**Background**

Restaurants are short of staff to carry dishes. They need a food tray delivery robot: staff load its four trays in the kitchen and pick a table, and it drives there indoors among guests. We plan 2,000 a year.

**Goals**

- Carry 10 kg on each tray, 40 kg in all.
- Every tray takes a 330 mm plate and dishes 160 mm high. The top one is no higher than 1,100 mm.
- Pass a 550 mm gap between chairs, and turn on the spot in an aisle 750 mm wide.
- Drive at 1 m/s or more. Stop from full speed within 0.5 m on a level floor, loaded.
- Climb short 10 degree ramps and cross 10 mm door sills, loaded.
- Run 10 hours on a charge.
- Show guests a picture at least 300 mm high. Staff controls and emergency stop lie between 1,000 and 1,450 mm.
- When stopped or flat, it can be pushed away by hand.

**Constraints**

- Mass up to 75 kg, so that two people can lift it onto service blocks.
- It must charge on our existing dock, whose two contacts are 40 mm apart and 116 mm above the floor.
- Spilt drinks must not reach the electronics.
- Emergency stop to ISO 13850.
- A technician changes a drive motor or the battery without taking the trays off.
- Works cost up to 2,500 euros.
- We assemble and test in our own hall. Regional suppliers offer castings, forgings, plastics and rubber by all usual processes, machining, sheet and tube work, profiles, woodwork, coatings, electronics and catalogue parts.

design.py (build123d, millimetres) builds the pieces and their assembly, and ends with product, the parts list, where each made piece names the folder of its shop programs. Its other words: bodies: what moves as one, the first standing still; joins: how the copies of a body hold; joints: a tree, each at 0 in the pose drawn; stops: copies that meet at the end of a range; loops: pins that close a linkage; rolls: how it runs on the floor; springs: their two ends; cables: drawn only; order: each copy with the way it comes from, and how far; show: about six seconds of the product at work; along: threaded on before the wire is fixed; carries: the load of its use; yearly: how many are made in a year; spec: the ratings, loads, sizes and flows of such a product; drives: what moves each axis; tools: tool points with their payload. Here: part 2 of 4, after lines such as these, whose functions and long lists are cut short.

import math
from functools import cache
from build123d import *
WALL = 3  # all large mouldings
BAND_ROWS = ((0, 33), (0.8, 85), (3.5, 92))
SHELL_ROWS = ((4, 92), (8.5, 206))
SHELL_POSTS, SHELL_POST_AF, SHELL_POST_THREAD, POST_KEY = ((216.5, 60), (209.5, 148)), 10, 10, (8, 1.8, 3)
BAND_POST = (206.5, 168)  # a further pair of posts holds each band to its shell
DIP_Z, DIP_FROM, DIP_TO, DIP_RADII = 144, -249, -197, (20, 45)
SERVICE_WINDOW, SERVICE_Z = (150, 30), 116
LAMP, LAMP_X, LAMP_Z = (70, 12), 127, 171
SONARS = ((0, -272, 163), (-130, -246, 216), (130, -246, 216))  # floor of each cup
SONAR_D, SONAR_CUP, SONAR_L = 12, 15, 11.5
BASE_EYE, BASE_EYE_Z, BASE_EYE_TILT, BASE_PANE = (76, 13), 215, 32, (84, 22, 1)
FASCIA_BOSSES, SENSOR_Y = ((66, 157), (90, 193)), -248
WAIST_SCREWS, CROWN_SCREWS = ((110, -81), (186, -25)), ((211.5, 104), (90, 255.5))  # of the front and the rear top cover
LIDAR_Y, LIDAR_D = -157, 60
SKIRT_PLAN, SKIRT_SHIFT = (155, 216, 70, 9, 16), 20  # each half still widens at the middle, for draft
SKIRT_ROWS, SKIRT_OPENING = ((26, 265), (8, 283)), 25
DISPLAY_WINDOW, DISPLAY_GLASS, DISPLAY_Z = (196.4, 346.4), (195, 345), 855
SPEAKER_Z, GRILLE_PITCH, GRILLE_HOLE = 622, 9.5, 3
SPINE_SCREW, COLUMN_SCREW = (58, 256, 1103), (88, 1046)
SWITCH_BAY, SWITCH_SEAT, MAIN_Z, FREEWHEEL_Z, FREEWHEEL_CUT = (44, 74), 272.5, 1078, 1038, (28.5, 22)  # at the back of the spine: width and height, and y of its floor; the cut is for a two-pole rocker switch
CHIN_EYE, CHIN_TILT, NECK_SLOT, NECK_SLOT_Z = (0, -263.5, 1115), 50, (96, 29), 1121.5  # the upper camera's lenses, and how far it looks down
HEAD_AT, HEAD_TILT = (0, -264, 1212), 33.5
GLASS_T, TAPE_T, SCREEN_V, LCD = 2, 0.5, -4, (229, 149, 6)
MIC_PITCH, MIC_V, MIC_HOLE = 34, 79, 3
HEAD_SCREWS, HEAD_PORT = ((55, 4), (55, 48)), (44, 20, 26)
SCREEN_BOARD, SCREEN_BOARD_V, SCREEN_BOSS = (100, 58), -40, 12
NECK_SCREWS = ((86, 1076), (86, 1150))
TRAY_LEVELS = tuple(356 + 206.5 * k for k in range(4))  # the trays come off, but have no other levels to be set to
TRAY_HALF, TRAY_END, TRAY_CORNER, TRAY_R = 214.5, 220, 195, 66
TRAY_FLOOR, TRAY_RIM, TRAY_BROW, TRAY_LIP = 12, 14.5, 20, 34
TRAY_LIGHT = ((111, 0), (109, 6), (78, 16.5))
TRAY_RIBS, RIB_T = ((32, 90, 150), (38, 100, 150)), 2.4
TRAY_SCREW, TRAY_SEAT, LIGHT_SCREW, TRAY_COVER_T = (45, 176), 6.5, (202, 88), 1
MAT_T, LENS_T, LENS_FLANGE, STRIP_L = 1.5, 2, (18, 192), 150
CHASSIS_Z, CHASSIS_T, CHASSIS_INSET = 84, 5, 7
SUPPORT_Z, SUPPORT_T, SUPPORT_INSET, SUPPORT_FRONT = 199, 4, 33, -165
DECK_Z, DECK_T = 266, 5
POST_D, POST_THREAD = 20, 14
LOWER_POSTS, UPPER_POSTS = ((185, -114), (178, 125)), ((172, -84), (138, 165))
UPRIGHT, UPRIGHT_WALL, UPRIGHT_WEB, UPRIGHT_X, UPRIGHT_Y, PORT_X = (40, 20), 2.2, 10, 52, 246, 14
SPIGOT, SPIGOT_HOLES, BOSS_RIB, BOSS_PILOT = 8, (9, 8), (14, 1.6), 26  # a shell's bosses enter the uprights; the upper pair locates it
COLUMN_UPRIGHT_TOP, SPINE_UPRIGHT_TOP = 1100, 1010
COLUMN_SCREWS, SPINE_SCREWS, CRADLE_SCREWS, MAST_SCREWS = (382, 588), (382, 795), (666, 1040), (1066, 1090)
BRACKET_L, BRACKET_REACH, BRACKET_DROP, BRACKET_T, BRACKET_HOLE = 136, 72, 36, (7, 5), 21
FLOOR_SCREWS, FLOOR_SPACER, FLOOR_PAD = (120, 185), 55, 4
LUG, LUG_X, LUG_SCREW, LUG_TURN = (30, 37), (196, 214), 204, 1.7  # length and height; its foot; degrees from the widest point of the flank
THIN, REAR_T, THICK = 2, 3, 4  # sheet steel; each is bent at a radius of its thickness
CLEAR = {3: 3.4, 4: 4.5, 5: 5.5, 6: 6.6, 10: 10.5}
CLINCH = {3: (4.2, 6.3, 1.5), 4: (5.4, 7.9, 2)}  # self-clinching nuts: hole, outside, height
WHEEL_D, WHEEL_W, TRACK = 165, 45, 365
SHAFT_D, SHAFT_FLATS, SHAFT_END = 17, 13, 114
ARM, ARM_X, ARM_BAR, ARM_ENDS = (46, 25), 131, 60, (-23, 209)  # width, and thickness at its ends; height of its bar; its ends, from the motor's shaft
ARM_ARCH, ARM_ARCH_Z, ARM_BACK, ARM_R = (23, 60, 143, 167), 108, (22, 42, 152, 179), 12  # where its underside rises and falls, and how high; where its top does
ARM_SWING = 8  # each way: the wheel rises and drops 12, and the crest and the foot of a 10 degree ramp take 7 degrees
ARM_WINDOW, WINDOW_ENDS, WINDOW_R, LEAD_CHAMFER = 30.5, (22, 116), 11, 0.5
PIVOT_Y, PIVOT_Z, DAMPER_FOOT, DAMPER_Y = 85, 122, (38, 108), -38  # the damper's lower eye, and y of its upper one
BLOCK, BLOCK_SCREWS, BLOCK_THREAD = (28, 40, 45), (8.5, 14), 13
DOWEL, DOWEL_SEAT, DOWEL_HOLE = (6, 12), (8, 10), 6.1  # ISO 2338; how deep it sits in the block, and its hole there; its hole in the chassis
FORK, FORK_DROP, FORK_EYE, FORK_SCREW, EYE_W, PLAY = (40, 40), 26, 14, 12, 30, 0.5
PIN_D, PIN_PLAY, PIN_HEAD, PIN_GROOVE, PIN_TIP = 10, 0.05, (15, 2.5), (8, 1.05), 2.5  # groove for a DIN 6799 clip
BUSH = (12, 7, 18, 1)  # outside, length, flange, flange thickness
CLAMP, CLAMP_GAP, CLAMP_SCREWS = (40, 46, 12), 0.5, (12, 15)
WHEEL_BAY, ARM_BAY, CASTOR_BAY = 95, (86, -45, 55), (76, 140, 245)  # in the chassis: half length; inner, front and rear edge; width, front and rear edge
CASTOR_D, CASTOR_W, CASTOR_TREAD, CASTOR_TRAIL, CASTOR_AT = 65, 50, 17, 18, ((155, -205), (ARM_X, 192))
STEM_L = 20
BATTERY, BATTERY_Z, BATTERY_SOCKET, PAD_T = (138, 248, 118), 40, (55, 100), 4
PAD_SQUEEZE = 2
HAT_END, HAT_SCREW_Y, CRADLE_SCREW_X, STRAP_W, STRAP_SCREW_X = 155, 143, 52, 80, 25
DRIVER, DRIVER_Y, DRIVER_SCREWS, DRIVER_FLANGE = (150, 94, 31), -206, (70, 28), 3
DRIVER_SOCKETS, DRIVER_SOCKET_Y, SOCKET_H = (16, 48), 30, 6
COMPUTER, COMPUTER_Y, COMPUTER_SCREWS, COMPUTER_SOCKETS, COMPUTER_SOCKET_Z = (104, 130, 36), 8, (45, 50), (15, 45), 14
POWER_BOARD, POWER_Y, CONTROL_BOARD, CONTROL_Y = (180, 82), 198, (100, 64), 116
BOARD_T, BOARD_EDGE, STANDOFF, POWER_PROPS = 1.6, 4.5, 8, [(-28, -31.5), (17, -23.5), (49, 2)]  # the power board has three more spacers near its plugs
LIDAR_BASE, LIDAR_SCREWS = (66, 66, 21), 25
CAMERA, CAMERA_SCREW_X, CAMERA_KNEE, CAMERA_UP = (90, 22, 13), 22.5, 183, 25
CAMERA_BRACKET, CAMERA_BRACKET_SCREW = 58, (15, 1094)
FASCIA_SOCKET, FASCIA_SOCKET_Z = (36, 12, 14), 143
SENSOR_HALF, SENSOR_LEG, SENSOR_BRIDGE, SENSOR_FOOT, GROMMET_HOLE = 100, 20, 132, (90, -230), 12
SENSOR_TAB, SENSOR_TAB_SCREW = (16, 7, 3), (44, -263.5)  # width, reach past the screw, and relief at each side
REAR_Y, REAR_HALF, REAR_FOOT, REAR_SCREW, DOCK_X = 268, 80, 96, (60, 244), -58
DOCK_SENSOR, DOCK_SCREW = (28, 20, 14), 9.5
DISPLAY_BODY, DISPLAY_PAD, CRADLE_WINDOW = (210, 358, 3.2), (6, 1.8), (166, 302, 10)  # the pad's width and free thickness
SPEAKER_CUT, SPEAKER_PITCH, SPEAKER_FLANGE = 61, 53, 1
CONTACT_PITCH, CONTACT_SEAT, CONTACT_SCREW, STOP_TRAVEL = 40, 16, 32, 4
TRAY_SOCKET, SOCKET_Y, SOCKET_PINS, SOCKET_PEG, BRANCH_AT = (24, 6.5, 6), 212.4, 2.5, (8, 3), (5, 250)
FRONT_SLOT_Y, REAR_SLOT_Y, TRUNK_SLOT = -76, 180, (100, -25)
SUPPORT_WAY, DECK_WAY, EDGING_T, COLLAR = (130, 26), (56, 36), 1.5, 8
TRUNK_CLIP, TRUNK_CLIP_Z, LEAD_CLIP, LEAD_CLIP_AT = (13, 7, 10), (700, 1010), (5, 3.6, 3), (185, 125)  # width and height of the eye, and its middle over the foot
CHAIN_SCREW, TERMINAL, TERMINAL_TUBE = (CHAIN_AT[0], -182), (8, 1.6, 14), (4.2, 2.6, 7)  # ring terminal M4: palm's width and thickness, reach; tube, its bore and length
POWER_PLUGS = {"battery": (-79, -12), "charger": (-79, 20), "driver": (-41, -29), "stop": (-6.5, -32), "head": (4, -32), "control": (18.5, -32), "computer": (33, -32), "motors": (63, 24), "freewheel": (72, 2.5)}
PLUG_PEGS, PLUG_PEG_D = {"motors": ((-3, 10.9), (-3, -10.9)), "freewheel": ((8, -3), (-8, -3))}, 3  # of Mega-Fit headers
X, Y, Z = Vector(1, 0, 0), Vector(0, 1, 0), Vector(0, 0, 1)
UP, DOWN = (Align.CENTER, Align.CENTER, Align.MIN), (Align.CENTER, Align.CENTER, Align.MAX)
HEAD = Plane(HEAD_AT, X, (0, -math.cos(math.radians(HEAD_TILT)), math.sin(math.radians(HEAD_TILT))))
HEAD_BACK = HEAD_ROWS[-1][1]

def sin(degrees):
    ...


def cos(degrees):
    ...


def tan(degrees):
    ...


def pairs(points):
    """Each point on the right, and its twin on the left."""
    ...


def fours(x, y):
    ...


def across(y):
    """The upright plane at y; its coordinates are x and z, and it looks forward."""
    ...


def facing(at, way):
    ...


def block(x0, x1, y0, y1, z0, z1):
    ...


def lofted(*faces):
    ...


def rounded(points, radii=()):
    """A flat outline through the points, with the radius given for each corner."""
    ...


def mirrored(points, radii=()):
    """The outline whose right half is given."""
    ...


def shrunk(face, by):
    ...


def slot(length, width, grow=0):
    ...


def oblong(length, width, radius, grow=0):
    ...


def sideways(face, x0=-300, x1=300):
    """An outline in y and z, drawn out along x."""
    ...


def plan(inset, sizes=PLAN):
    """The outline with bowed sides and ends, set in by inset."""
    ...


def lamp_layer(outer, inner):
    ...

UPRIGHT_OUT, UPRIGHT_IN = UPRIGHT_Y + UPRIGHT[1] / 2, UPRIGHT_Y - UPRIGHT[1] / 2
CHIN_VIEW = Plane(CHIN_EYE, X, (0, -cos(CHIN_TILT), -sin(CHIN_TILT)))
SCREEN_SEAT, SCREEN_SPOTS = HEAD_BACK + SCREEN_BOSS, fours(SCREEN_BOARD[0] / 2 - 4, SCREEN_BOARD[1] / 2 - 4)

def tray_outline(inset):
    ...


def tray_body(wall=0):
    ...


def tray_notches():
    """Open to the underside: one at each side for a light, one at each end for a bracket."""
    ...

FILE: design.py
def tray_rib(length):
    """Drafted, and flared at its root."""
    root = TRAY_FLOOR - WALL
    return lofted(*(Pos(0, 0, z) * oblong(length, RIB_T - 0.6, 0.8, grow) for z, grow in ((TRAY_COVER_T, 0), (root - 0.8, 0.35), (root + 0.2, 1.3))))


@cache
def tray_room():
    with BuildPart() as room:
        add(tray_body(WALL))
        with Locations(*[(x, y, TRAY_SEAT) for x, y in fours(*TRAY_SCREW)]):
            Cone(7.5, 8.5, TRAY_FLOOR - TRAY_SEAT, align=UP, mode=Mode.SUBTRACT)
        with Locations(*[(x, y, LENS_T) for x, y in fours(*LIGHT_SCREW)]):
            Cone(3.6, 4.4, TRAY_BROW, align=UP, mode=Mode.SUBTRACT)
            Cone(1.5, 1.35, 8.5, align=UP)
        add(tray_notches())
    return room.part


def make_tray():
    with BuildPart() as tray:
        add(tray_body())
        add(tray_room(), mode=Mode.SUBTRACT)
        for x, _ in pairs([(x, 0) for x in TRAY_RIBS[0]]):
            add(Pos(x, 0) * Rot(0, 0, 90) * tray_rib(2 * (180 if BRACKET_L / 2 < abs(x) < 130 else 157)))
        for y, _ in pairs([(y, 0) for y in TRAY_RIBS[1]]):
            add(Pos(0, y) * tray_rib(2 * 178))
        with Locations(*[(x, y, TRAY_FLOOR) for x, y in fours(*TRAY_SCREW)]):
            CounterSinkHole(3, 5.6, counter_sink_angle=90)  # ISO 10642 M5, whose cone shuts the hole
    return tray.part


def make_tray_cover():
    """Sticks under the ribs, and closes the tray's underside between its brackets and lenses"""
    with BuildPart() as cover:
        with BuildSketch():
            add(tray_outline(WALL + 0.5))
            with GridLocations(1, 2 * TRAY_END, 1, 2):
                RectangleRounded(BRACKET_L + 3, 2 * (TRAY_END - UPRIGHT_IN + BRACKET_REACH + 1.5), 2, mode=Mode.SUBTRACT)
            with GridLocations(2 * TRAY_HALF, 1, 2, 1):
                RectangleRounded(2 * LENS_FLANGE[0] + 1, LENS_FLANGE[1] + 1, 1.5, mode=Mode.SUBTRACT)
            with GridLocations(2 * TRAY_HALF, 1, 2, 1):
                Rectangle(11, 2 * TRAY_LIGHT[0][0] + 2, mode=Mode.SUBTRACT)
        extrude(amount=TRAY_COVER_T)
    return cover.part


def make_tray_lens():
    """The light bar of a tray's right side; its flange closes the tray's rim from below."""
    with BuildPart() as lens:
        add(sideways(shrunk(mirrored(((TRAY_LIGHT[0][0], -1), *TRAY_LIGHT[1:])), 0.3), TRAY_HALF - 5, TRAY_HALF + 5))
        with BuildSketch(Plane.XZ):
            add(rounded(((TRAY_HALF - 1.5, 0), (TRAY_HALF + 2, 0), (TRAY_HALF + 1, 17), (TRAY_HALF - 1.2, 17))))
        extrude(amount=120, both=True, mode=Mode.INTERSECT)
        with BuildSketch():
            with Locations((TRAY_HALF - LENS_FLANGE[0] / 2, 0)):
                RectangleRounded(*LENS_FLANGE, 1)
            with Locations(*[(LIGHT_SCREW[0], s * LIGHT_SCREW[1]) for s in (1, -1)]):
                Circle(2.2, mode=Mode.SUBTRACT)
        extrude(amount=LENS_T)
    return lens.part


def make_tray_mat():
    with BuildPart() as mat:
        with BuildSketch():
            RectangleRounded(2 * (TRAY_HALF - 24), 2 * (TRAY_END - 35), 57)
        extrude(amount=MAT_T)
    return mat.part


# ---------------------------------------------------------------- frame

CHASSIS_TOP, SUPPORT_TOP, DECK_TOP = CHASSIS_Z + CHASSIS_T, SUPPORT_Z + SUPPORT_T, DECK_Z + DECK_T
AXLE_Z = WHEEL_D / 2
ARM_LOW = AXLE_Z + CLAMP_GAP - SHAFT_FLATS / 2
DAMPER_TOP = SUPPORT_Z - FORK_DROP
BATTERY_BAY = BATTERY[1] / 2 + 1


def shifted(points, y):
    return [(a, b + y) for a, b in points]


def board_holes(size, y=0):
    return shifted(fours(size[0] / 2 - BOARD_EDGE, size[1] / 2 - BOARD_EDGE) + POWER_PROPS * (size == POWER_BOARD), y)


def on_both_arms(spots, y=0):
    return [(s * ARM_X + a, b + y) for s in (1, -1) for a, b in spots]


SHELL_SPOTS, BAND_SPOTS = (pairs([(x, end * y) for end in (-1, 1) for x, y in posts]) for posts in (SHELL_POSTS, [BAND_POST]))
DRIVER_SPOTS, COMPUTER_SPOTS = shifted(fours(*DRIVER_SCREWS), DRIVER_Y), shifted(fours(*COMPUTER_SCREWS), COMPUTER_Y)
LIDAR_SPOTS = shifted(fours(LIDAR_SCREWS, LIDAR_SCREWS), LIDAR_Y)
PORT_SPOTS = [*fours(UPRIGHT_X - PORT_X, UPRIGHT_Y), *fours(UPRIGHT_X + PORT_X, UPRIGHT_Y)]
DOWEL_SPOTS, FORK_SPOTS = [(0, s * BLOCK_SCREWS[1]) for s in (1, -1)], [(0, s * FORK_SCREW) for s in (1, -1)]
FLANK_X = SKIRT_PLAN[0] - SKIRT_PLAN[1] / tan(SKIRT_PLAN[3])  # the centre of the skirt's right flank
LUGS = [Pos(s * FLANK_X, -end * SKIRT_SHIFT, DECK_TOP) * Rot(0, 0, 90 - 90 * s + s * end * LUG_TURN) * Pos(-FLANK_X, 0) for end in (-1, 1) for s in (1, -1)]
LUG_SPOTS = [tuple((at * Pos(LUG_SCREW, 0)).position)[:2] for at in LUGS]


def make_chassis():
    with BuildPart() as plate:
        with BuildSketch(Plane.XY.offset(CHASSIS_Z)):
            add(plan(CHASSIS_INSET))
            RectangleRounded(BATTERY[0] + 2, 2 * BATTERY_BAY, 1, mode=Mode.SUBTRACT)
            (inner, nose, tail), (wide, front, rear), hub, outer = ARM_BAY, CASTOR_BAY, TRACK / 2 - WHEEL_W / 2 - 7, TRACK / 2 + WHEEL_W / 2 + 5
            bay = ((inner, nose), (hub, nose), (hub, -WHEEL_BAY), (outer, -WHEEL_BAY), (outer, WHEEL_BAY), (hub, WHEEL_BAY), (hub, tail), (inner, tail))  # wheel, and the arm's front end
            for s in (1, -1):
                add(rounded([(s * a, b) for a, b in bay], [6] * 8), mode=Mode.SUBTRACT)
                add(Pos(s * ARM_X, 0) * mirrored(((wide / 2, front), (wide / 2, rear)), (15, 25)), mode=Mode.SUBTRACT)  # the arm's rear end, with its castor
        extrude(amount=CHASSIS_T)
        holes = {CLEAR[10]: pairs(CASTOR_AT[:1]), CLEAR[6]: pairs(LOWER_POSTS), CLEAR[4]: pairs([SENSOR_FOOT]) + SHELL_SPOTS,
                 DOWEL_HOLE: on_both_arms(DOWEL_SPOTS, PIVOT_Y), CLEAR[5]: on_both_arms(fours(*BLOCK_SCREWS), PIVOT_Y),
                 5: fours(CRADLE_SCREW_X, HAT_SCREW_Y), 4: DRIVER_SPOTS + fours(STRAP_SCREW_X, HAT_SCREW_Y) + pairs([CHAIN_SCREW]), 3: board_holes(POWER_BOARD, POWER_Y)}
        for d, spots in holes.items():
            with Locations(*[(x, y, CHASSIS_TOP) for x, y in spots]):
                Hole(d / 2)
    return plate.part


def make_support_plate():
    with BuildPart() as plate:
        with BuildSketch(Plane.XY.offset(SUPPORT_Z)):
            add(plan(SUPPORT_INSET))
            tongue = LIDAR_BASE[0] / 2 + 4
            add(mirrored(((tongue, LIDAR_Y - tongue), (tongue, SUPPORT_FRONT), (300, SUPPORT_FRONT), (300, 300)), (5, 5)), mode=Mode.INTERSECT)
            with Locations((0, FRONT_SLOT_Y), (0, REAR_SLOT_Y)):
                SlotOverall(*SUPPORT_WAY, mode=Mode.SUBTRACT)  # cable ways
        extrude(amount=SUPPORT_T)
        holes = {CLEAR[6]: pairs(LOWER_POSTS + UPPER_POSTS), CLEAR[4]: COMPUTER_SPOTS + LIDAR_SPOTS + on_both_arms(FORK_SPOTS, DAMPER_Y),
                 4: pairs([REAR_SCREW]), 3: board_holes(CONTROL_BOARD, CONTROL_Y)}
        for d, spots in holes.items():
            with Locations(*[(x, y, SUPPORT_TOP) for x, y in spots]):
                Hole(d / 2)
    return plate.part


def make_deck():
    with BuildPart() as plate:
        with BuildSketch(Plane.XY.offset(DECK_Z)):
            add(plan(SKIRT_OPENING + 1.2))
            with Locations(*pairs([TRUNK_SLOT])):
                SlotOverall(*DECK_WAY, rotation=90, mode=Mode.SUBTRACT)
        extrude(amount=DECK_T)
        for d, spots in {CLEAR[6]: pairs(UPPER_POSTS), CLEAR[4]: pairs(WAIST_SCREWS), 4: fours(*FLOOR_SCREWS) + LUG_SPOTS}.items():
            with Locations(*[(x, y, DECK_TOP) for x, y in spots]):
                Hole(d / 2)
        with Locations(*[facing((x, y, DECK_Z), -Z) for x, y in PORT_SPOTS + fours(*TRAY_SCREW)]):
            CounterSinkHole(CLEAR[5] / 2, 5.6, counter_sink_angle=90)  # ISO 10642 M5
    return plate.part


def post(length):
    with BuildPart() as part:
        Cylinder(POST_D / 2, length, align=UP)
        chamfer(part.edges().filter_by(GeomType.CIRCLE), 0.5)
        for z, way in ((0, -Z), (length, Z)):
            with Locations(facing((0, 0, z), way)):
                Hole(3, POST_THREAD)
                Hole(2.5, POST_THREAD + 4)
    return part.part


LOWER_POST_L, UPPER_POST_L = SUPPORT_Z - CHASSIS_TOP, DECK_Z - SUPPORT_TOP


def make_lower_post():
    return post(LOWER_POST_L)


def make_upper_post():
    return post(UPPER_POST_L)


SHELL_POST_L = SHELL_ROWS[-1][1] - WALL - BAND_ROWS[-1][1]


def make_shell_post():
    with BuildPart() as part:
        with BuildSketch():
            RegularPolygon(SHELL_POST_AF / 2, 6, major_radius=False)
        extrude(amount=SHELL_POST_L)
        for z, way in ((0, -Z), (SHELL_POST_L, Z)):
            with Locations(facing((0, 0, z), way)):
                Hole(2, SHELL_POST_THREAD)
                Hole(1.65, SHELL_POST_THREAD + 3)
    return part.part


def upright_section():
    """A solid web in the middle takes the cross threads; two screw ports take the deck's screws."""
    width, depth = UPRIGHT
    cell = width / 2 - UPRIGHT_WALL - UPRIGHT_WEB / 2
    with BuildSketch() as section:
        RectangleRounded(width, depth, 1.5)
        with Locations(*pairs([((UPRIGHT_WEB + cell) / 2, 0)])):
            RectangleRounded(cell, depth - 2 * UPRIGHT_WALL, 1, mode=Mode.SUBTRACT)
        with Locations(*pairs([(PORT_X, 0)])):
            Circle(4.6)
            Circle(2.1, mode=Mode.SUBTRACT)
    return section.face()


BRACKET_SEATS = tuple(z + TRAY_SEAT for z in TRAY_LEVELS)
BRACKET_SCREWS = (DECK_TOP + BRACKET_HOLE, *(z - BRACKET_HOLE for z in BRACKET_SEATS))
PORT_THREAD = 18
COLUMN_THREADS, SPINE_THREADS = {5: BRACKET_SCREWS + MAST_SCREWS, 4: CRADLE_SCREWS}, {5: BRACKET_SCREWS}


def upright(end, top, threads, screws):
    """The shell's bosses enter it from the side that faces end."""
    with BuildPart() as bar:
        extrude(upright_section(), amount=top - DECK_TOP)
        with Locations(*[facing((x, 0, 0), -Z) for x in (PORT_X, -PORT_X)]):
            Hole(2.5, PORT_THREAD)
        for d, heights in threads.items():
            with Locations(*[facing((0, UPRIGHT[1] / 2, z - DECK_TOP), Y) for z in heights]):
                Hole(d / 2)
        for d, z in zip(SPIGOT_HOLES, screws):
            with Locations(facing((0, end * UPRIGHT[1] / 2, z - DECK_TOP), end * Y)):
                Hole(CLEAR[4] / 2)
                CounterSinkHole(d / 2, d / 2 + LEAD_CHAMFER, SPIGOT + 0.5, counter_sink_angle=90)
                with Locations((0, 0, -SPIGOT - 0.5)):
                    Cone(0, d / 2, d / 2 / tan(59), align=DOWN, mode=Mode.SUBTRACT)
    return bar.part


def make_column_upright():
    return upright(-1, COLUMN_UPRIGHT_TOP, COLUMN_THREADS, COLUMN_SCREWS)


def make_spine_upright():
    return upright(1, SPINE_UPRIGHT_TOP, SPINE_THREADS, SPINE_SCREWS)


def bracket_section():
    shelf, leg = BRACKET_T
    return rounded(((-leg, -shelf), (-leg, -BRACKET_DROP), (0, -BRACKET_DROP), (0, 0), (-BRACKET_REACH, 0), (-BRACKET_REACH, -shelf)), (3, 0.5, 0.5, 0.5, 0.5, 0.5))


def make_tray_bracket():
    """An extruded angle across two uprights. Turned over, it is also their foot on the deck."""
    with BuildPart() as bracket:
        with BuildSketch(Plane.YZ):
            add(bracket_section())
        extrude(amount=BRACKET_L / 2, both=True)
        with Locations(*[(x, TRAY_SCREW[1] - UPRIGHT_IN, 0) for x in (TRAY_SCREW[0], -TRAY_SCREW[0])]):
            Hole(2.5)
        with Locations(*pairs([(SOCKET_PEG[0], SOCKET_Y - UPRIGHT_IN)])):
            Hole(SOCKET_PEG[1] / 2 + 0.1)
        with Locations(*[facing((x, 0, -BRACKET_HOLE), Y) for x in (UPRIGHT_X, -UPRIGHT_X)]):
            Hole(CLEAR[5] / 2, BRACKET_T[1])
    return bracket.part


def bent(points, t):
    """The section of a bent sheet: its middle line through the points, each bend at an inner radius of t."""
    with BuildSketch() as section:
        with BuildLine() as line:
            FilletPolyline(*points, radius=1.5 * t)
        trace(line.edges(), t)
    return section.face()


def make_skirt_lug():
    """Bonded inside the skirt next to its seam, and screwed to the deck."""
    flank = FLANK_X + SKIRT_PLAN[1] / sin(SKIRT_PLAN[3]) + SKIRT_PLAN[2] - SKIRT_ROWS[-1][0] - WALL
    x, z = flank - THIN / 2 - 0.1, THIN / 2
    with BuildPart() as lug:
        with BuildSketch(Plane.XZ):
            add(bent(((LUG_X[0], z), (LUG_X[1], z), (x, z + x - LUG_X[1]), (x, LUG[1])), THIN))
        extrude(amount=LUG[0] / 2, both=True)
        with Locations((LUG_SCREW, 0, THIN)):
            Hole(CLEAR[5] / 2, THIN)
    return lug.part


def hat(width, crown_z, brim_z, half, screw_x, d):
    """A strip across the battery's length, with a brim at each end."""
    with BuildPart() as strip:
        with BuildSketch(Plane.YZ):
            add(bent(((-HAT_END, brim_z), (-half, brim_z), (-half, crown_z), (half, crown_z), (half, brim_z), (HAT_END, brim_z)), THIN))
        extrude(amount=width / 2, both=True)
        with Locations(*[(x, y, brim_z) for x, y in fours(screw_x, HAT_SCREW_Y)]):
            Cylinder(CLEAR[d] / 2, 2 * THIN, mode=Mode.SUBTRACT)
    return strip.part


def make_battery_cradle():
    with BuildPart() as cradle:
        add(hat(BATTERY[0], BATTERY_Z - THIN / 2, CHASSIS_Z - THIN / 2, BATTERY_BAY + THIN / 2, CRADLE_SCREW_X, 5))
        with Locations(*[(x, y, CHASSIS_Z) for x, y in fours(STRAP_SCREW_X, HAT_SCREW_Y)]):
            Hole(CLEAR[5] / 2, THIN)  # room for the tips of the strap's screws
    return cradle.part


def make_battery_strap():
    return hat(STRAP_W, BATTERY_Z + BATTERY[2] + PAD_T + THIN / 2, CHASSIS_TOP + THIN / 2, BATTERY_BAY + THIN / 2, STRAP_SCREW_X, 4)


def make_battery_pad():
    """Foam, which the strap squeezes by a third."""
    with BuildPart() as pad:
        with BuildSketch():
            RectangleRounded(STRAP_W - 10, BATTERY[1] - 40, 5)
        extrude(amount=PAD_T + PAD_SQUEEZE)
    return pad.part


CAMERA_SEAT = Plane((0, SENSOR_Y, CAMERA_KNEE), X, (0, -cos(BASE_EYE_TILT), sin(BASE_EYE_TILT))).shift_origin((0, SENSOR_Y + CAMERA_UP * sin(BASE_EYE_TILT), CAMERA_KNEE + CAMERA_UP * cos(BASE_EYE_TILT)))
SENSOR_NUTS = ((*SENSOR_FOOT, CHASSIS_TOP + THIN), (*SENSOR_TAB_SCREW, DIP_Z + THIN))


def make_sensor_bracket():
    """Bridges the servo driver; it carries the fascia, and the lower camera on a tilted tab. Two more tabs lie on the front shell's flange, and are screwed to it."""
    y, foot = SENSOR_Y + THIN / 2, CHASSIS_TOP + THIN / 2
    knee, top, tab = CAMERA_KNEE - THIN / 2 * tan(BASE_EYE_TILT / 2), FASCIA_BOSSES[1][1] + 9, CAMERA[0] / 2 - 8
    reach = CAMERA_UP + CAMERA[1] / 2
    with BuildPart() as bracket:
        with BuildSketch(Plane.YZ):
            add(bent(((SENSOR_FOOT[1] + 10, foot), (y, foot), (y, top)), THIN))
        extrude(amount=SENSOR_HALF, both=True)
        with BuildSketch(across(y - 5)):
            add(mirrored(((SENSOR_HALF - SENSOR_LEG, 0), (SENSOR_HALF - SENSOR_LEG, SENSOR_BRIDGE)), (0, 8)))
            add(mirrored(((tab + 4, knee - 5), (tab + 4, top + 1)), (1.5,)))
        extrude(amount=-50, mode=Mode.SUBTRACT)
        with BuildSketch(Plane.YZ):
            add(bent(((y, knee - 10), (y, knee), (y + reach * sin(BASE_EYE_TILT), knee + reach * cos(BASE_EYE_TILT))), THIN))
        extrude(amount=tab, both=True)
        (width, past, relief), (tab_x, tab_y), level = SENSOR_TAB, SENSOR_TAB_SCREW, DIP_Z + THIN / 2
        for x in (tab_x, -tab_x):
            with BuildSketch(across(SENSOR_Y)):
                with Locations((x, SENSOR_BRIDGE)):
                    Rectangle(width + 2 * relief, 2 * (DIP_Z + 3 * THIN - SENSOR_BRIDGE))
            extrude(amount=-THIN, mode=Mode.SUBTRACT)
            with BuildSketch(Plane.YZ.offset(x)):
                add(bent(((y, level + 8), (y, level), (tab_y - past, level)), THIN))
            extrude(amount=width / 2, both=True)
        with Locations(*[facing((x, SENSOR_Y, z), -Y) for x, z in pairs(FASCIA_BOSSES)]):
            Hole(CLEAR[4] / 2, THIN)
        with Locations(facing((0, SENSOR_Y, SONARS[0][2]), -Y)):
            Hole(GROMMET_HOLE / 2, THIN)
        with Locations(*[CAMERA_SEAT.location * Pos(x, 0) for x in (CAMERA_SCREW_X, -CAMERA_SCREW_X)]):
            Hole(CLEAR[3] / 2, THIN + 1)
        with Locations(*pairs(SENSOR_NUTS)):
            Hole(CLINCH[4][0] / 2, THIN)
    return bracket.part


CONTACT_SCREWS, DOCK_SCREWS = (-CONTACT_SCREW, CONTACT_SCREW), (DOCK_X - DOCK_SCREW, DOCK_X + DOCK_SCREW)


def make_rear_panel():
    """Hangs from the support plate behind the rear shell's window; it carries the charging contacts and the sensor that finds the dock."""
    y, z = REAR_Y - REAR_T / 2, SUPPORT_Z - REAR_T / 2
    with BuildPart() as panel:
        with BuildSketch(Plane.YZ):
            add(bent(((REAR_SCREW[1] - 10, z), (y, z), (y, REAR_FOOT)), REAR_T))
        extrude(amount=REAR_HALF, both=True)
        with BuildSketch(across(REAR_Y)):
            with Locations((0, SERVICE_Z)):
                SlotOverall(44, 14)
            with Locations((DOCK_X, SERVICE_Z)):
                Circle(4.25)
            with Locations(*[(x, SERVICE_Z) for x in CONTACT_SCREWS + DOCK_SCREWS]):
                Circle(CLEAR[4] / 2)
        extrude(amount=REAR_T, mode=Mode.SUBTRACT)
        with Locations(*[(x, y, SUPPORT_Z) for x, y in pairs([REAR_SCREW])]):
            Hole(CLEAR[4] / 2, REAR_T)
    return panel.part

SPEAKER_SPOTS = shifted(fours(SPEAKER_PITCH / 2, SPEAKER_PITCH / 2), SPEAKER_Z)
CRADLE_Y = -UPRIGHT_OUT - THIN


def make_display_cradle():
    """Carries the speaker, and backs the display through a pad without locating it."""
    half, low, high = DISPLAY_BODY[0] / 2, DISPLAY_Z - DISPLAY_BODY[1] / 2, DISPLAY_Z + DISPLAY_BODY[1] / 2
    ear, tongue = UPRIGHT_X + 14, SPEAKER_CUT / 2 + 8
    with BuildPart() as plate:
        with BuildSketch(across(-UPRIGHT_OUT)):
            add(mirrored(((tongue, SPEAKER_Z - tongue), (tongue, CRADLE_SCREWS[0] - 10), (ear, CRADLE_SCREWS[0] - 10), (ear, low), (half, low), (half, high), (ear, high), (ear, CRADLE_SCREWS[1] + 9)), [3] * 8))
            with Locations((0, DISPLAY_Z)):
                RectangleRounded(*CRADLE_WINDOW, mode=Mode.SUBTRACT)
            with Locations((0, SPEAKER_Z)):
                Circle(SPEAKER_CUT / 2, mode=Mode.SUBTRACT)
            with Locations(*SPEAKER_SPOTS):
                Circle(CLINCH[3][0] / 2, mode=Mode.SUBTRACT)
            with Locations(*pairs([(UPRIGHT_X, z) for z in CRADLE_SCREWS])):
                Circle(CLEAR[4] / 2, mode=Mode.SUBTRACT)
        extrude(amount=THIN)
    return plate.part


def make_display_tape():
    """Holds the display's rim on the back of the column shell, round the window."""
    with BuildPart() as tape:
        with BuildSketch():
            RectangleRounded(*DISPLAY_BODY[:2], 1)
            RectangleRounded(*DISPLAY_WINDOW, 1, mode=Mode.SUBTRACT)
        extrude(amount=TAPE_T)
    return tape.part


def make_display_pad():
    """Soft foam on the cradle, which the display squeezes by over a quarter; it keeps the display pressed to its tape."""
    with BuildPart() as pad:
        with BuildSketch():
            add(oblong(*DISPLAY_WINDOW, 1, DISPLAY_PAD[0] / 2))
            RectangleRounded(*(size - DISPLAY_PAD[0] for size in DISPLAY_WINDOW), 1, mode=Mode.SUBTRACT)
        extrude(amount=DISPLAY_PAD[1])
    return pad.part


def make_camera_bracket():
    """Holds the upper camera out through the neck, looking down."""
    y, back = -UPRIGHT_IN - THIN / 2, CHIN_VIEW.offset(-CAMERA[2] - THIN / 2)
    tip, knee = (back.from_local_coords((0, v)) for v in (CAMERA[1] / 2 - 3, (back.origin.Y - y) / sin(CHIN_TILT)))
    with BuildPart() as bracket:
        with BuildSketch(Plane.YZ):
            add(bent(((y, CAMERA_BRACKET_SCREW[1] - 10), (y, knee.Z), (tip.Y, tip.Z)), THIN))
        extrude(amount=CAMERA_BRACKET / 2, both=True)
        with Locations(*[facing((x, y, z), Y) for x, z in pairs([CAMERA_BRACKET_SCREW])]):
            Cylinder(CLEAR[4] / 2, 2 * THIN, mode=Mode.SUBTRACT)
        with Locations(*[back.location * Pos(x, 0) for x in (CAMERA_SCREW_X, -CAMERA_SCREW_X)]):
            Cylinder(CLEAR[3] / 2, 2 * THIN, mode=Mode.SUBTRACT)
    return bracket.part


def make_head_bracket():
    """Joins the column's uprights at their top, holds the top of the column shell, and leans back to carry neck and head."""
    y, middle, foot = THICK / 2 - UPRIGHT_IN, HEAD_BACK - WALL - THICK / 2, COLUMN_SCREW[1] - 10
    tip = HEAD.from_local_coords((0, HEAD_SCREWS[1][1] + 10, middle))
    with BuildPart() as bracket:
        with BuildSketch(Plane.YZ):
            add(bent(((y, foot), (y, tip.Z - (tip.Y - y) / tan(HEAD_TILT)), (tip.Y, tip.Z)), THICK))
        extrude(amount=NECK_SCREWS[0][0] + 10, both=True)
        with BuildSketch(across(-UPRIGHT_IN)):
            with Locations((0, foot)):
                RectangleRounded(48, 48, 8)  # passes the leads of display and speaker
        extrude(amount=-THICK, mode=Mode.SUBTRACT)
        holes = {CLEAR[5]: pairs([(UPRIGHT_X, z) for z in MAST_SCREWS]), 4: pairs([*NECK_SCREWS, CAMERA_BRACKET_SCREW]), CLEAR[4]: pairs([COLUMN_SCREW])}
        for d, spots in holes.items():
            with Locations(*[facing((x, -UPRIGHT_IN, z), -Y) for x, z in spots]):
                Hole(d / 2, THICK)
        with BuildSketch(HEAD.offset(HEAD_BACK - WALL)):
            with Locations(*pairs(HEAD_SCREWS)):
                Circle(2)
            with Locations((0, HEAD_PORT[2])):
                RectangleRounded(*HEAD_PORT[:2], 4)
        extrude(amount=-THICK, mode=Mode.SUBTRACT)
    return bracket.part


# ---------------------------------------------------------------- suspension


def pin_bore(d, y, z, width):
    """A reamed bore along x, with a lead-in at each end."""
    r, half = d / 2, width / 2
    return facing((0, y, z), X) * turned((0, half), (r + LEAD_CHAMFER, half), (r, half - LEAD_CHAMFER), (r, LEAD_CHAMFER - half), (r + LEAD_CHAMFER, -half), (0, -half))


SHAFT_SLOT = (SHAFT_D + 0.05, SHAFT_FLATS - CLAMP_GAP)


ARM_TOP = ARM_LOW + ARM_BAR
ARM_UNDERSIDE = tuple(zip((ARM_ENDS[0], *ARM_ARCH, ARM_ENDS[1]), (ARM_LOW, ARM_LOW, ARM_ARCH_Z, ARM_ARCH_Z, CHASSIS_Z, CHASSIS_Z)))
ARM_TOPSIDE = tuple(zip((ARM_ENDS[0], *ARM_BACK, ARM_ENDS[1]), (ARM_LOW + ARM[1], ARM_LOW + ARM[1], ARM_TOP, ARM_TOP, CHASSIS_Z + ARM[1], CHASSIS_Z + ARM[1])))


def make_swing_arm():
    """A rocker that arches over the chassis, with the drive wheel at its front end and the rear castor at the other, so that the wheel takes three fifths of what the pivot bears.
    The pivot lies high, so that braking presses the wheel down. Pivot block and damper stand in its window.
    The slot in its underside takes the motor's shaft by its flats, parallel to the pivot, and the shaft's shoulder stops on its flank."""
    width, (front, rear) = ARM[0], WINDOW_ENDS
    with BuildPart() as arm:
        with BuildSketch(Plane.YZ):
            add(rounded(ARM_UNDERSIDE + ARM_TOPSIDE[::-1], (0, 0, ARM_R, ARM_R, 0, 0, 0, ARM_R, 0, 0, ARM_R, 0)))
        extrude(amount=width / 2, both=True)
        with BuildSketch(Plane.XY.offset(ARM_LOW)):
            with Locations((0, (front + rear) / 2)):
                RectangleRounded(ARM_WINDOW, rear - front, WINDOW_R)
        extrude(amount=ARM_BAR, mode=Mode.SUBTRACT)
        with Locations((0, 0, ARM_LOW)):
            Box(width, *SHAFT_SLOT, align=UP, mode=Mode.SUBTRACT)
        chamfer(arm.edges().filter_by(Axis.X).sort_by_distance((0, 0, ARM_LOW))[:2], LEAD_CHAMFER)
        for y, z in ((PIVOT_Y, PIVOT_Z), DAMPER_FOOT):
            add(pin_bore(PIN_D, y, z, width), mode=Mode.SUBTRACT)
        with Locations(*[(x, y, ARM_TOP) for x, y in fours(*CLAMP_SCREWS)]):
            Hole(3)
        with Locations((0, CASTOR_AT[1][1], ARM_TOP)):
            Hole(5)  # M10, for the castor's stem
    return arm.part


def make_pivot_block():
    """Stands on the chassis, where two dowels set the wheel's direction; it carries the pivot's bushes."""
    with BuildPart() as part:
        Box(*BLOCK, align=UP)
        add(pin_bore(BUSH[0], 0, PIVOT_Z - CHASSIS_TOP, BLOCK[0]), mode=Mode.SUBTRACT)
        with Locations(*heads(fours(*BLOCK_SCREWS), 0, -Z)):
            Hole(2.5, BLOCK_THREAD)
            Hole(2.1, BLOCK_THREAD + 3)
        with Locations(*heads(DOWEL_SPOTS, 0, -Z)):
            Hole(DOWEL[0] / 2, DOWEL_SEAT[1])
    return part.part


def make_dowel():
    with BuildPart() as dowel:
        Cylinder(DOWEL[0] / 2, DOWEL[1], align=UP)
        chamfer(dowel.edges().filter_by(GeomType.CIRCLE), 0.6)
    return dowel.part


def make_damper_fork():
    """Hangs under the support plate, with a reamed hole in each cheek; the damper's eye floats in it by 1 each way."""
    side, foot = (FORK[0] - THICK) / 2, -FORK_DROP - FORK_EYE
    with BuildPart() as part:
        with BuildSketch(Plane.XZ):
            add(bent(((-side, foot), (-side, -THICK / 2), (side, -THICK / 2), (side, foot)), THICK))
        extrude(amount=FORK[1] / 2, both=True)
        fillet(part.edges().filter_by(Axis.X).group_by(Axis.Z)[0], FORK_EYE)
        with Locations(facing((0, 0, -FORK_DROP), X)):
            Cylinder(PIN_D / 2, 2 * FORK[0], mode=Mode.SUBTRACT)
        with Locations(*FORK_SPOTS):
            Hole(2, THICK)
    return part.part


def pin(grip):
    """The head bears at z = 0; the clip's groove lies a grip further down."""
    with BuildPart() as part:
        Cylinder(PIN_HEAD[0] / 2, PIN_HEAD[1], align=UP)
        Cylinder((PIN_D - PIN_PLAY) / 2, grip + PIN_GROOVE[1] + PIN_TIP, align=DOWN)
        chamfer([group[0] for group in part.edges().filter_by(GeomType.CIRCLE).group_by(Axis.Z)[::2]], 0.5)
        with Locations((0, 0, -grip)):
            Cylinder(PIN_D, PIN_GROOVE[1], align=DOWN, mode=Mode.SUBTRACT)
            Cylinder(PIN_GROOVE[0] / 2, PIN_GROOVE[1], align=DOWN)
    return part.part


PIVOT_GRIP, DAMPER_GRIP = ARM[0] + PLAY, FORK[0] + 3 * PLAY  # a bent fork's width strays more


def make_pivot_pin():
    return pin(PIVOT_GRIP)


def make_damper_pin():
    return pin(DAMPER_GRIP)


def make_shaft_clamp():
    """Bears on the shaft's lower flat and stays clear of the arm, so that its screws squeeze the shaft; they are tightened to 4 N m."""
    with BuildPart() as clamp:
        Box(*CLAMP, align=DOWN)
        with Locations(*fours(*CLAMP_SCREWS)):
            Hole(CLEAR[6] / 2)
    return clamp.part


def turned(*points):
    """A solid of revolution about z through (radius, z) points."""
    with BuildPart() as part:
        with BuildSketch(Plane.XZ):
            add(rounded(points))
        revolve(axis=Axis.Z)
    return part.part


def ring(outer, inner, z0, z1):
    return turned((inner / 2, z0), (outer / 2, z0), (outer / 2, z1), (inner / 2, z1))


def make_pivot_bush():
    outer, length, flange, t = BUSH
    return turned((PIN_D / 2, t), (flange / 2, t), (flange / 2, 0), (outer / 2, 0), (outer / 2, t - length + 0.8), (outer / 2 - 0.4, t - length), (PIN_D / 2, t - length))


def damper_length(swing):
    """Between its eyes, with the wheel swung up by so many degrees."""
    y, z = DAMPER_FOOT[0] - PIVOT_Y, DAMPER_FOOT[1] - PIVOT_Z
    return math.dist((PIVOT_Y + y * cos(swing) + z * sin(swing), PIVOT_Z + z * cos(swing) - y * sin(swing)), (DAMPER_Y, DAMPER_TOP))


DAMPER_L = damper_length(0)  # the damper is drawn from its lower eye up
BUMP, DROOP = DAMPER_L - damper_length(ARM_SWING), damper_length(-ARM_SWING) - DAMPER_L
SPRING_SEATS, PISTON = (18, DAMPER_L - 19), (53, 59)


def damper_eye(z):
    with BuildPart() as eye:
        with Locations(facing((0, 0, z), X)):
            Cylinder(10, 16)
            Cylinder(7, EYE_W)
    return eye.part


def make_damper_body():
    """Its spring seat is a threaded ring that sets the preload, and rubber buffers end its stroke; they are drawn as one with it"""
    low, seat = PISTON[0] - DROOP - 4, SPRING_SEATS[1]
    with BuildPart() as body:
        add(turned((3.05, low), (9, low), (9, seat), (14, seat), (14, seat + 4), (9, seat + 4), (9, DAMPER_L - 11), (6, DAMPER_L - 9), (6, DAMPER_L), (0, DAMPER_L),
                   (0, PISTON[1] + BUMP), (7, PISTON[1] + BUMP), (7, low + 4), (3.05, low + 4)))
        add(damper_eye(DAMPER_L))
        with Locations(facing((0, 0, DAMPER_L), X)):
            Cylinder(PIN_D / 2, EYE_W, mode=Mode.SUBTRACT)
    return body.part


def make_damper_rod():
    seat = SPRING_SEATS[0]
    with BuildPart() as rod:
        add(turned((0, 0), (6, 0), (6, seat - 6), (13.5, seat - 3), (13.5, seat), (9, seat), (9, seat + 3), (3, seat + 3), (3, PISTON[0]), (6.95, PISTON[0]), (6.95, PISTON[1]), (0, PISTON[1])))
        add(damper_eye(0))
        with Locations(facing((0, 0, 0), X)):
            Cylinder(PIN_D / 2, EYE_W, mode=Mode.SUBTRACT)
    return rod.part


def make_damper_spring():
    """Wire 2.5, 26 across, 5 N/mm; free length 77. Its 70 N turn the arm with 2.9 N m and move 14 N from the castor to the wheel; 40 N are left at full droop."""
    return ring(26, 21, 0, SPRING_SEATS[1] - SPRING_SEATS[0])


# ---------------------------------------------------------------- hub servo, 6.5 inch; z points outward from the middle of the tyre

DRUM_D, DRUM_BORE, STATOR_D, STACK, SLOTS, POLES = 132, 120, 109, 26, 27, 30
TOOTH_W = 5.5
BEARING_AT = (-22, 9)  # two of 6003
LEAD_WAY_D, LEAD_WAY_Z = 6, -8


def lead_way():
    """The wires of winding and encoder enter the hollow shaft here, through the stator's hub."""
    with BuildPart() as way:
        with Locations(facing((0, 0, LEAD_WAY_Z), -X)):
            Cylinder(LEAD_WAY_D / 2, SHAFT_D, align=UP)
    return way.part


def make_motor_shaft():
    end = SHAFT_END - TRACK / 2
    with BuildPart() as shaft:
        add(turned((4.5, end), (SHAFT_D / 2, end), (SHAFT_D / 2, BEARING_AT[1] + 10), (0, BEARING_AT[1] + 10), (0, -6), (4.5, -6)))
        with Locations(*[(0, s * (SHAFT_FLATS / 2 + 2), end) for s in (1, -1)]):
            Box(SHAFT_D, 4, ARM_X + ARM[0] / 2 - SHAFT_END, align=UP, mode=Mode.SUBTRACT)
        add(lead_way(), mode=Mode.SUBTRACT)
    return shaft.part


def stator_teeth(grow=0):
    with BuildSketch() as teeth:
        with PolarLocations(43, SLOTS):
            Rectangle(20, TOOTH_W + 2 * grow)
    return teeth.sketch


def make_motor_stator():
    with BuildPart() as stator:
        with BuildSketch():
            Circle(STATOR_D / 2)
            Circle(STATOR_D / 2 - 2.5, mode=Mode.SUBTRACT)
            with PolarLocations(STATOR_D / 2, SLOTS, 180 / SLOTS):
                Rectangle(8, 2.5, mode=Mode.SUBTRACT)
            add(stator_teeth())
            Circle(35)
            Circle(29, mode=Mode.SUBTRACT)
            with Locations((-29, 0)):  # the winding's ends pass the encoder's disc in this notch
                Circle(LEAD_WAY_D / 2, mode=Mode.SUBTRACT)
        extrude(amount=STACK / 2, both=True)
        add(turned((SHAFT_D / 2, BEARING_AT[0] + 10), (11, BEARING_AT[0] + 10), (11, -3), (30, -3), (30, 3), (11, 3), (11, BEARING_AT[1]), (SHAFT_D / 2, BEARING_AT[1])))
        add(lead_way(), mode=Mode.SUBTRACT)
    return stator.part


def make_motor_winding():
    with BuildPart() as winding:
        add(ring(102, 73, -STACK / 2 - 4, STACK / 2 + 4))
        extrude(stator_teeth(0.1), amount=STACK / 2, both=True, mode=Mode.SUBTRACT)
        with PolarLocations(46, SLOTS, 180 / SLOTS):
            Box(14, 1, 2 * STACK, mode=Mode.SUBTRACT)
    return winding.part


def make_motor_encoder():
    """Hall sensors and the optical reader of 1,024 lines, on the stator's web."""
    with BuildPart() as encoder:
        add(ring(56, 26, -4.6, -3))
        with Locations((24, 0, -4.6)):
            Box(7, 12, 5, align=DOWN)
    return encoder.part


def make_motor_magnets():
    """NdFeB magnets, 2 thick, in a steel ring of 3 that carries their flux."""
    with BuildPart() as rotor:
        add(ring(DRUM_BORE, STATOR_D + 1, -STACK / 2 - 1, STACK / 2 + 1))
        with PolarLocations(STATOR_D / 2, POLES):
            Box(5, 0.8, 2 * STACK, mode=Mode.SUBTRACT)
    return rotor.part


def make_motor_drum():
    r, bore, seat = DRUM_D / 2, DRUM_BORE / 2, BEARING_AT[1]
    with BuildPart() as part:
        add(turned((bore, -20), (r, -20), (r, 22), (24, 22), (20, 24), (0, 24), (0, seat + 11), (15, seat + 11), (15, seat + 10), (17.5, seat + 10), (17.5, seat), (21, seat), (21, 18), (bore, 18)))
        with PolarLocations(27, 6):
            with Locations((0, 0, 18)):
                Box(14, 3, 4, align=DOWN)
    return part.part


def make_motor_cover():
    """With its six screws and the encoder's disc."""
    r, bore, seat = DRUM_D / 2, DRUM_BORE / 2, BEARING_AT[0]
    with BuildPart() as cover:
        add(turned((9, -24), (r, -24), (r, -20), (bore, -20), (bore, -18), (bore - 3, -18), (bore - 3, -20), (21, -20), (21, seat + 10), (27, seat + 10), (27, seat + 11), (17.5, seat + 11), (17.5, seat), (15, seat), (15, seat - 0.5), (9, seat - 0.5)))
        with Locations((0, 0, -24)):
            with PolarLocations((r + bore) / 2, 6):
                Cylinder(2.8, 1.5, align=DOWN)
    return cover.part


def make_motor_tyre():
    with BuildPart() as tyre:
        add(ring(WHEEL_D, DRUM_D, -WHEEL_W / 2, WHEEL_W / 2))
        fillet([e for e in tyre.edges().filter_by(GeomType.CIRCLE) if e.radius > DRUM_D / 2 + 1], 8)
        for z in (-10, 0, 10):
            add(ring(WHEEL_D + 2, WHEEL_D - 4, z - 1, z + 1), mode=Mode.SUBTRACT)
    return tyre.part


def make_bearing_inner():
    return ring(22.8, SHAFT_D, 0, 10)


def make_bearing_outer():
    return ring(35, 22.9, 0, 10)


# ---------------------------------------------------------------- twin-wheel castor; it seats at z = 0 and trails toward +x

CASTOR_AXLE = (CASTOR_TRAIL, 0, CASTOR_D / 2 - CHASSIS_Z)


def make_castor_stem():
    with BuildPart() as stem:
        with BuildSketch():
            RegularPolygon(8.5, 6, major_radius=False)
        extrude(amount=-4)
        add(turned((0, STEM_L), (4.3, STEM_L), (5, STEM_L - 0.7), (5, -4), (15, -4), (15, -10), (4, -10), (4, -32), (5.5, -32), (5.5, -35), (0, -35)))
    return stem.part


def make_castor_hood():
    x, _, z = CASTOR_AXLE
    with BuildPart() as hood:
        with BuildSketch(Plane.XZ):
            add(rounded(((-11, -10.1), (14, -10.1), (x + 26, z + 16), (x + 14, z - 14), (x - 14, z - 14), (-11, -38)), (2, 6, 10, 12, 10, 6)))
        extrude(amount=CASTOR_W / 2 - CASTOR_TREAD - 0.5, both=True)
        add(ring(30, 8.2, -16, -10.1))
        add(turned((0, -10), (4.1, -10), (4.1, -31.9), (5.6, -31.9), (5.6, -35.2), (0, -35.2)), mode=Mode.SUBTRACT)
        with Locations(facing(CASTOR_AXLE, Y)):
            Cylinder(4.05, CASTOR_W, mode=Mode.SUBTRACT)
    return hood.part


def make_castor_hubs():
    half, inner, r = CASTOR_W / 2, CASTOR_W / 2 - CASTOR_TREAD, CASTOR_D / 2 - 6
    side = ((4, inner - 0.3), (9, inner - 0.3), (9, inner), (r, inner), (r, half), (r - 3, half + 0.5), (0, half + 1.5))
    return turned(*side, *((a, -b) for a, b in side[::-1]))


def make_castor_tread():
    with BuildPart() as tread:
        add(ring(CASTOR_D, CASTOR_D - 12, -CASTOR_TREAD / 2, CASTOR_TREAD / 2))
        fillet([e for e in tread.edges().filter_by(GeomType.CIRCLE) if e.radius > CASTOR_D / 2 - 1], 4)
    return tread.part


# ---------------------------------------------------------------- boards and bought units


def bare_board(size):
    with BuildPart() as board:
        with BuildSketch():
            RectangleRounded(*size, 3)
            with Locations(*board_holes(size)):
                Circle(1.6, mode=Mode.SUBTRACT)
        extrude(amount=BOARD_T)
    return board.part


def make_power_board():
    with BuildPart() as board:
        add(bare_board(POWER_BOARD))
        for plug, pegs in PLUG_PEGS.items():
            with Locations((*POWER_PLUGS[plug], BOARD_T)), Locations(*pegs):
                Hole(PLUG_PEG_D / 2)
    return board.part


def make_control_board():
    return bare_board(CONTROL_BOARD)


def make_battery():
    with BuildPart() as pack:
        Box(*BATTERY, align=UP)
        fillet(pack.edges(), 4)
        with Locations(*pairs([(*BATTERY_SOCKET, BATTERY[2])])):
            Box(12, 22, SOCKET_H, align=UP)  # keyed sockets: power; and the switch's line with CAN
    return pack.part


def make_servo_driver():
    length, width, height = DRIVER
    with BuildPart() as driver:
        Box(length, width, DRIVER_FLANGE, align=UP)
        Box(length - 22, width, height, align=UP)
        with Locations((0, -22, height)):
            with GridLocations(8, 1, 15, 1):
                Box(4, 50, 10, mode=Mode.SUBTRACT)  # fins
        with Locations(*pairs([(x, DRIVER_SOCKET_Y, height) for x in DRIVER_SOCKETS])):
            Box(24, 12, SOCKET_H, align=UP)  # keyed sockets
        with Locations(*[(x, y, DRIVER_FLANGE) for x, y in fours(*DRIVER_SCREWS)]):
            Hole(CLEAR[4] / 2)
    return driver.part


def tapped(spots, d, depth):
    """Blind threads from z = 0 up."""
    return [{"male": False, "d": d, "pitch": {3: 0.5, 4: 0.7}[d], "from": [x, y, 0], "to": [x, y, depth]} for x, y in spots]


def make_computer():
    length, width, height = COMPUTER
    with BuildPart() as case:
        Box(*COMPUTER, align=UP)
        fillet(case.edges().filter_by(Axis.Z), 5)
        with Locations((0, 0, height)):
            with GridLocations(1, 8, 1, 14):
                Box(length, 4, 14, mode=Mode.SUBTRACT)  # fins
        with Locations(*[(*spot, COMPUTER_SOCKET_Z) for y in COMPUTER_SOCKETS for spot in fours(length / 2, y)]):
            Box(4, 16, 12)  # sockets, which look to the sides, where there is room for plugs and fingers
        with Locations(*fours(*COMPUTER_SCREWS)):
            Cylinder(2, 8, align=UP, mode=Mode.SUBTRACT)
    return case.part


def make_lidar():
    with BuildPart() as lidar:
        Box(*LIDAR_BASE, align=UP)
        fillet(lidar.edges().filter_by(Axis.Z), 6)
        top = DECK_Z - SUPPORT_TOP - 5
        add(turned((0, 5), (LIDAR_D / 2, 5), (LIDAR_D / 2, 32), (LIDAR_D / 2 - 1.5, 33), (LIDAR_D / 2 - 3, top - 8), (LIDAR_D / 2 - 1.5, top - 7), (LIDAR_D / 2 - 1.5, top - 2), (LIDAR_D / 2 - 4, top), (0, top)))
        with Locations((0, LIDAR_BASE[1] / 2, 11)):
            Box(14, 6, 8)
        with Locations(*fours(LIDAR_SCREWS, LIDAR_SCREWS)):
            Cylinder(2, 8, align=UP, mode=Mode.SUBTRACT)
    return lidar.part


def make_depth_camera():
    with BuildPart() as camera:
        with BuildSketch():
            SlotOverall(*CAMERA[:2])
        extrude(amount=CAMERA[2])
        with Locations(*[(x, 0, CAMERA[2]) for x in (-28, -8, 12, 28)]):
            Hole(4, 1)  # lenses and projector
        with Locations(*pairs([(CAMERA_SCREW_X, 0)])):
            Cylinder(1.5, 6, align=UP, mode=Mode.SUBTRACT)
    return camera.part


def make_sonar():
    back = -0.8 * WALL
    return turned((0, 0.5), (SONAR_D / 2, 0.5), (SONAR_D / 2, back), (7, back), (7, -SONAR_L), (0, -SONAR_L))


def make_lamp_strip():
    with BuildPart() as strip:
        add(lamp_layer(WALL + 1.3, WALL + 3.3))
        add(block(-30, 30, -300, -200, LAMP_Z - 4, LAMP_Z + 4), mode=Mode.INTERSECT)
    return strip.part


def make_tray_strip():
    with BuildPart() as strip:
        Box(8, STRIP_L, 0.6, align=UP)
        with GridLocations(1, STRIP_L / 9, 1, 9):
            Box(5, 5, 2, align=UP)
    return strip.part


def make_tray_socket():
    """Sticks on a rear bracket, set by two pegs; the spine's branch loops through it. The tray, as it is laid on, presses its spring pins in by 1."""
    with BuildPart() as socket:
        Box(*TRAY_SOCKET, align=UP)
        fillet(socket.edges().filter_by(Axis.Z), 2)
        with Locations(*pairs([(SOCKET_PEG[0], 0)])):
            Cylinder(SOCKET_PEG[1] / 2, 3, align=DOWN)
        with Locations(*pairs([(6, 0, TRAY_SOCKET[2])])):
            Cylinder(1, SOCKET_PINS, align=UP)
    return socket.part


PLUG_Z = TRAY_SEAT + TRAY_SOCKET[2] + SOCKET_PINS


def make_tray_plug():
    """Sticks under the tray's rear lip, with two pads below for the socket's pins; the leads of both lights leave at its ends."""
    with BuildPart() as plug:
        Box(*TRAY_SOCKET[:2], TRAY_LIP - WALL - PLUG_Z, align=UP)
        fillet(plug.edges().filter_by(Axis.Z), 2)
    return plug.part


def make_fascia_socket():
    """The leads of sonars and lamps end in it, and one plug at its back frees the front cover."""
    with BuildPart() as socket:
        Box(*FASCIA_SOCKET, align=UP)
        fillet(socket.edges().filter_by(Axis.Z), 2)
    return socket.part


def make_dock_sensor():
    """Finds the dock's infrared beacon, and measures the way to whatever stands behind."""
    with BuildPart() as sensor:
        with BuildSketch():
            RectangleRounded(*DOCK_SENSOR[:2], 3)
        extrude(amount=DOCK_SENSOR[2])
        with Locations((0, 0, DOCK_SENSOR[2])):
            with GridLocations(8, 1, 3, 1):
                Hole(2.5, 1)  # two receivers, and the range finder between them
        Cylinder(3.75, 6, align=DOWN)  # its socket
        with Locations(*pairs([(DOCK_SCREW, 0)])):
            Cylinder(2, 10, align=UP, mode=Mode.SUBTRACT)
    return sensor.part


def make_display():
    """Its glass stands in the column shell's window, and is centred there with shims as its rim is taped on."""
    with BuildPart() as display:
        Box(*DISPLAY_BODY, align=DOWN)
        Box(*DISPLAY_GLASS, TAPE_T + WALL, align=UP)
        with Locations((0, 110, -DISPLAY_BODY[2])):
            Box(50, 30, 11, align=DOWN)  # its driver and socket
    return display.part


def make_speaker():
    with BuildPart() as speaker:
        with BuildSketch():
            RectangleRounded(66, 66, 6)
            with Locations(*fours(SPEAKER_PITCH / 2, SPEAKER_PITCH / 2)):
                Circle(1.8, mode=Mode.SUBTRACT)
        extrude(amount=SPEAKER_FLANGE)
        add(turned((0, 0.5), (29.5, 0.5), (23, -15), (22.5, -15), (22.5, -27), (0, -27)))
        add(turned((0, -8), (9, -11), (26, 1), (0, 1)), mode=Mode.SUBTRACT)
    return speaker.part


def make_screen_computer():
    with BuildPart() as board:
        with BuildSketch():
            RectangleRounded(*SCREEN_BOARD, 3)
            with Locations(*SCREEN_SPOTS):
                Circle(1.7, mode=Mode.SUBTRACT)
        extrude(amount=BOARD_T)
        with Locations((0, -6)):
            Box(44, 32, 9, align=UP)
        with Locations((0, SCREEN_BOARD[1] / 2 - 5)):
            Box(64, 10, 9, align=UP)  # sockets
    return board.part


def make_microphone_board():
    with BuildPart() as board:
        Box(3 * MIC_PITCH + 14, 10, 1.2, align=DOWN)
        with GridLocations(MIC_PITCH, 1, 4, 1):
            Box(4, 3, 2.4, align=DOWN)
    return board.part


def make_contact_block():
    with BuildPart() as part:
        with BuildSketch():
            RectangleRounded(80, 24, 4)
        extrude(amount=18)
        with Locations(*pairs([(CONTACT_SCREW, 0)])):
            Cylinder(2, 10, align=UP, mode=Mode.SUBTRACT)
        Box(32, 9, 8, align=DOWN)  # its socket
        add([Pos(x, 0, CONTACT_SEAT) * make_contact_pad() for x in (CONTACT_PITCH / 2, -CONTACT_PITCH / 2)], mode=Mode.SUBTRACT)
    return part.part


def make_contact_pad():
    with BuildPart() as pad:
        with BuildSketch():
            RectangleRounded(28, 16, 2)
        extrude(amount=4.5)
    return pad.part


def make_main_switch():
    """Round rocker; its two wings snap behind the floor of the spine's bay."""
    with BuildPart() as switch:
        add(turned((0, 5), (9, 3), (9, 2), (12.5, 2), (13, 0), (11.5, 0), (11.5, -17), (0, -17)))
        with BuildSketch(Plane.XZ):
            add(mirrored(((11, -9), (12.1, -WALL - 0.6), (12.1, -WALL))))
        extrude(amount=2, both=True)
        with Locations((0, 4, -17), (0, -4, -17)):
            Box(4.8, 0.8, 7, align=DOWN)
    return switch.part


def make_freewheel_switch():
    """Its two wings snap behind the floor of the spine's bay, and its rocker stays inside the bay."""
    length, width = FREEWHEEL_CUT
    with BuildPart() as switch:
        with BuildSketch():
            RectangleRounded(length + 2.5, width + 3, 1)
        extrude(amount=2.2)
        with BuildSketch(Plane.XZ):
            add(rounded(((-12.5, 2), (12.5, 2), (12, 6), (0, 3))))
        extrude(amount=width / 2 - 1, both=True)
        Box(length - 0.2, width - 0.2, 17, align=DOWN)
        with BuildSketch(Plane.XZ):
            add(mirrored(((length / 2 - 0.5, -11), (length / 2 + 0.5, -WALL - 0.6), (length / 2 + 0.5, -WALL))))
        extrude(amount=4, both=True)
        with Locations(*[(x, y, -17) for x, y in fours(5, 5.5)]):
            Box(0.8, 6.3, 9, align=DOWN)
    return switch.part


def make_chain_terminal():
    """Its palm lies on z = 0; the chain's end is crimped in its tube, along x."""
    (width, t, reach), (tube, bore, length) = TERMINAL, TERMINAL_TUBE
    with BuildPart() as terminal:
        with BuildSketch():
            Circle(width / 2)
            Rectangle(reach - length + 1, tube, align=(Align.MIN, Align.CENTER))
            Circle(2.15, mode=Mode.SUBTRACT)
        extrude(amount=t)
        with Locations(facing((reach, 0, tube / 2), X)):
            Cylinder(tube / 2, length, align=DOWN)
            Hole(bore / 2, length - 1)
    return terminal.part


def make_stop_body():
    """For a 16.2 mm panel hole, of the short kind; its four tabs take flag receptacles."""
    with BuildPart() as body:
        add(turned((0, 0), (6.7, 0), (6.7, 5), (9, 5), (10, 4), (10, 0), (8, 0), (8, -9.5), (0, -9.5)))
        with Locations((0, 0, -9.5)):
            Box(11, 11, 8.5, align=DOWN)
        with Locations(*[(x, y, -18) for x, y in fours(3.5, 3.5)]):
            Box(2.8, 0.5, 5, align=DOWN)
    return body.part


def make_stop_head():
    with BuildPart() as head:
        add(turned((0, STOP_TRAVEL), (6.6, STOP_TRAVEL), (6.6, 13), (15, 13), (15, 27), (0, 27)))
        fillet(head.edges().group_by(Axis.Z)[-1], 7)
    return head.part


def make_stop_nut():
    with BuildPart() as nut:
        with BuildSketch():
            RegularPolygon(9.5, 6, major_radius=False)
            Circle(8, mode=Mode.SUBTRACT)
        extrude(amount=-4)
    return nut.part


def make_grommet():
    r, t = GROMMET_HOLE / 2, THIN / 2
    return turned((r - 2.5, t + 2.5), (r - 0.5, t + 2.5), (r + 0.8, t), (r, t), (r, -t), (r + 2, -t), (r + 1.5, -t - 2), (r - 2.5, -t - 2))


def edging(way, t):
    """A rubber strip round a cable way; the plate lies between z = 0 and t. Its collar keeps out what is spilt on the plate."""
    def layer(*rows):
        return lofted(*(Pos(0, 0, z) * slot(*way, grow) for grow, z in rows))
    with BuildPart() as strip:
        add([layer((-0.5, -2), (0.8, 0)), layer((0, 0), (0, t)), layer((2, t), (1.5, t + COLLAR))])
        add(layer((-EDGING_T, -3), (-EDGING_T, t + COLLAR + 1)), mode=Mode.SUBTRACT)
    return strip.part


def make_support_grommet():
    return edging(SUPPORT_WAY, SUPPORT_T)


def make_deck_grommet():
    return edging(DECK_WAY, DECK_T)


def cable_clip(width, height, middle):
    """Sticks on z = 0; the cables run along y."""
    with BuildPart() as clip:
        Box(width + 3, 12, middle + height / 2 + 1.2, align=UP)
        with Locations((0, 0, middle)):
            Box(width, 12, height, mode=Mode.SUBTRACT)
        fillet(clip.edges().filter_by(Axis.Y).filter_by_position(Axis.Z, 0.5, 30), 1)
    return clip.part


def make_trunk_clip():
    return cable_clip(*TRUNK_CLIP)


def make_lead_clip():
    return cable_clip(*LEAD_CLIP)
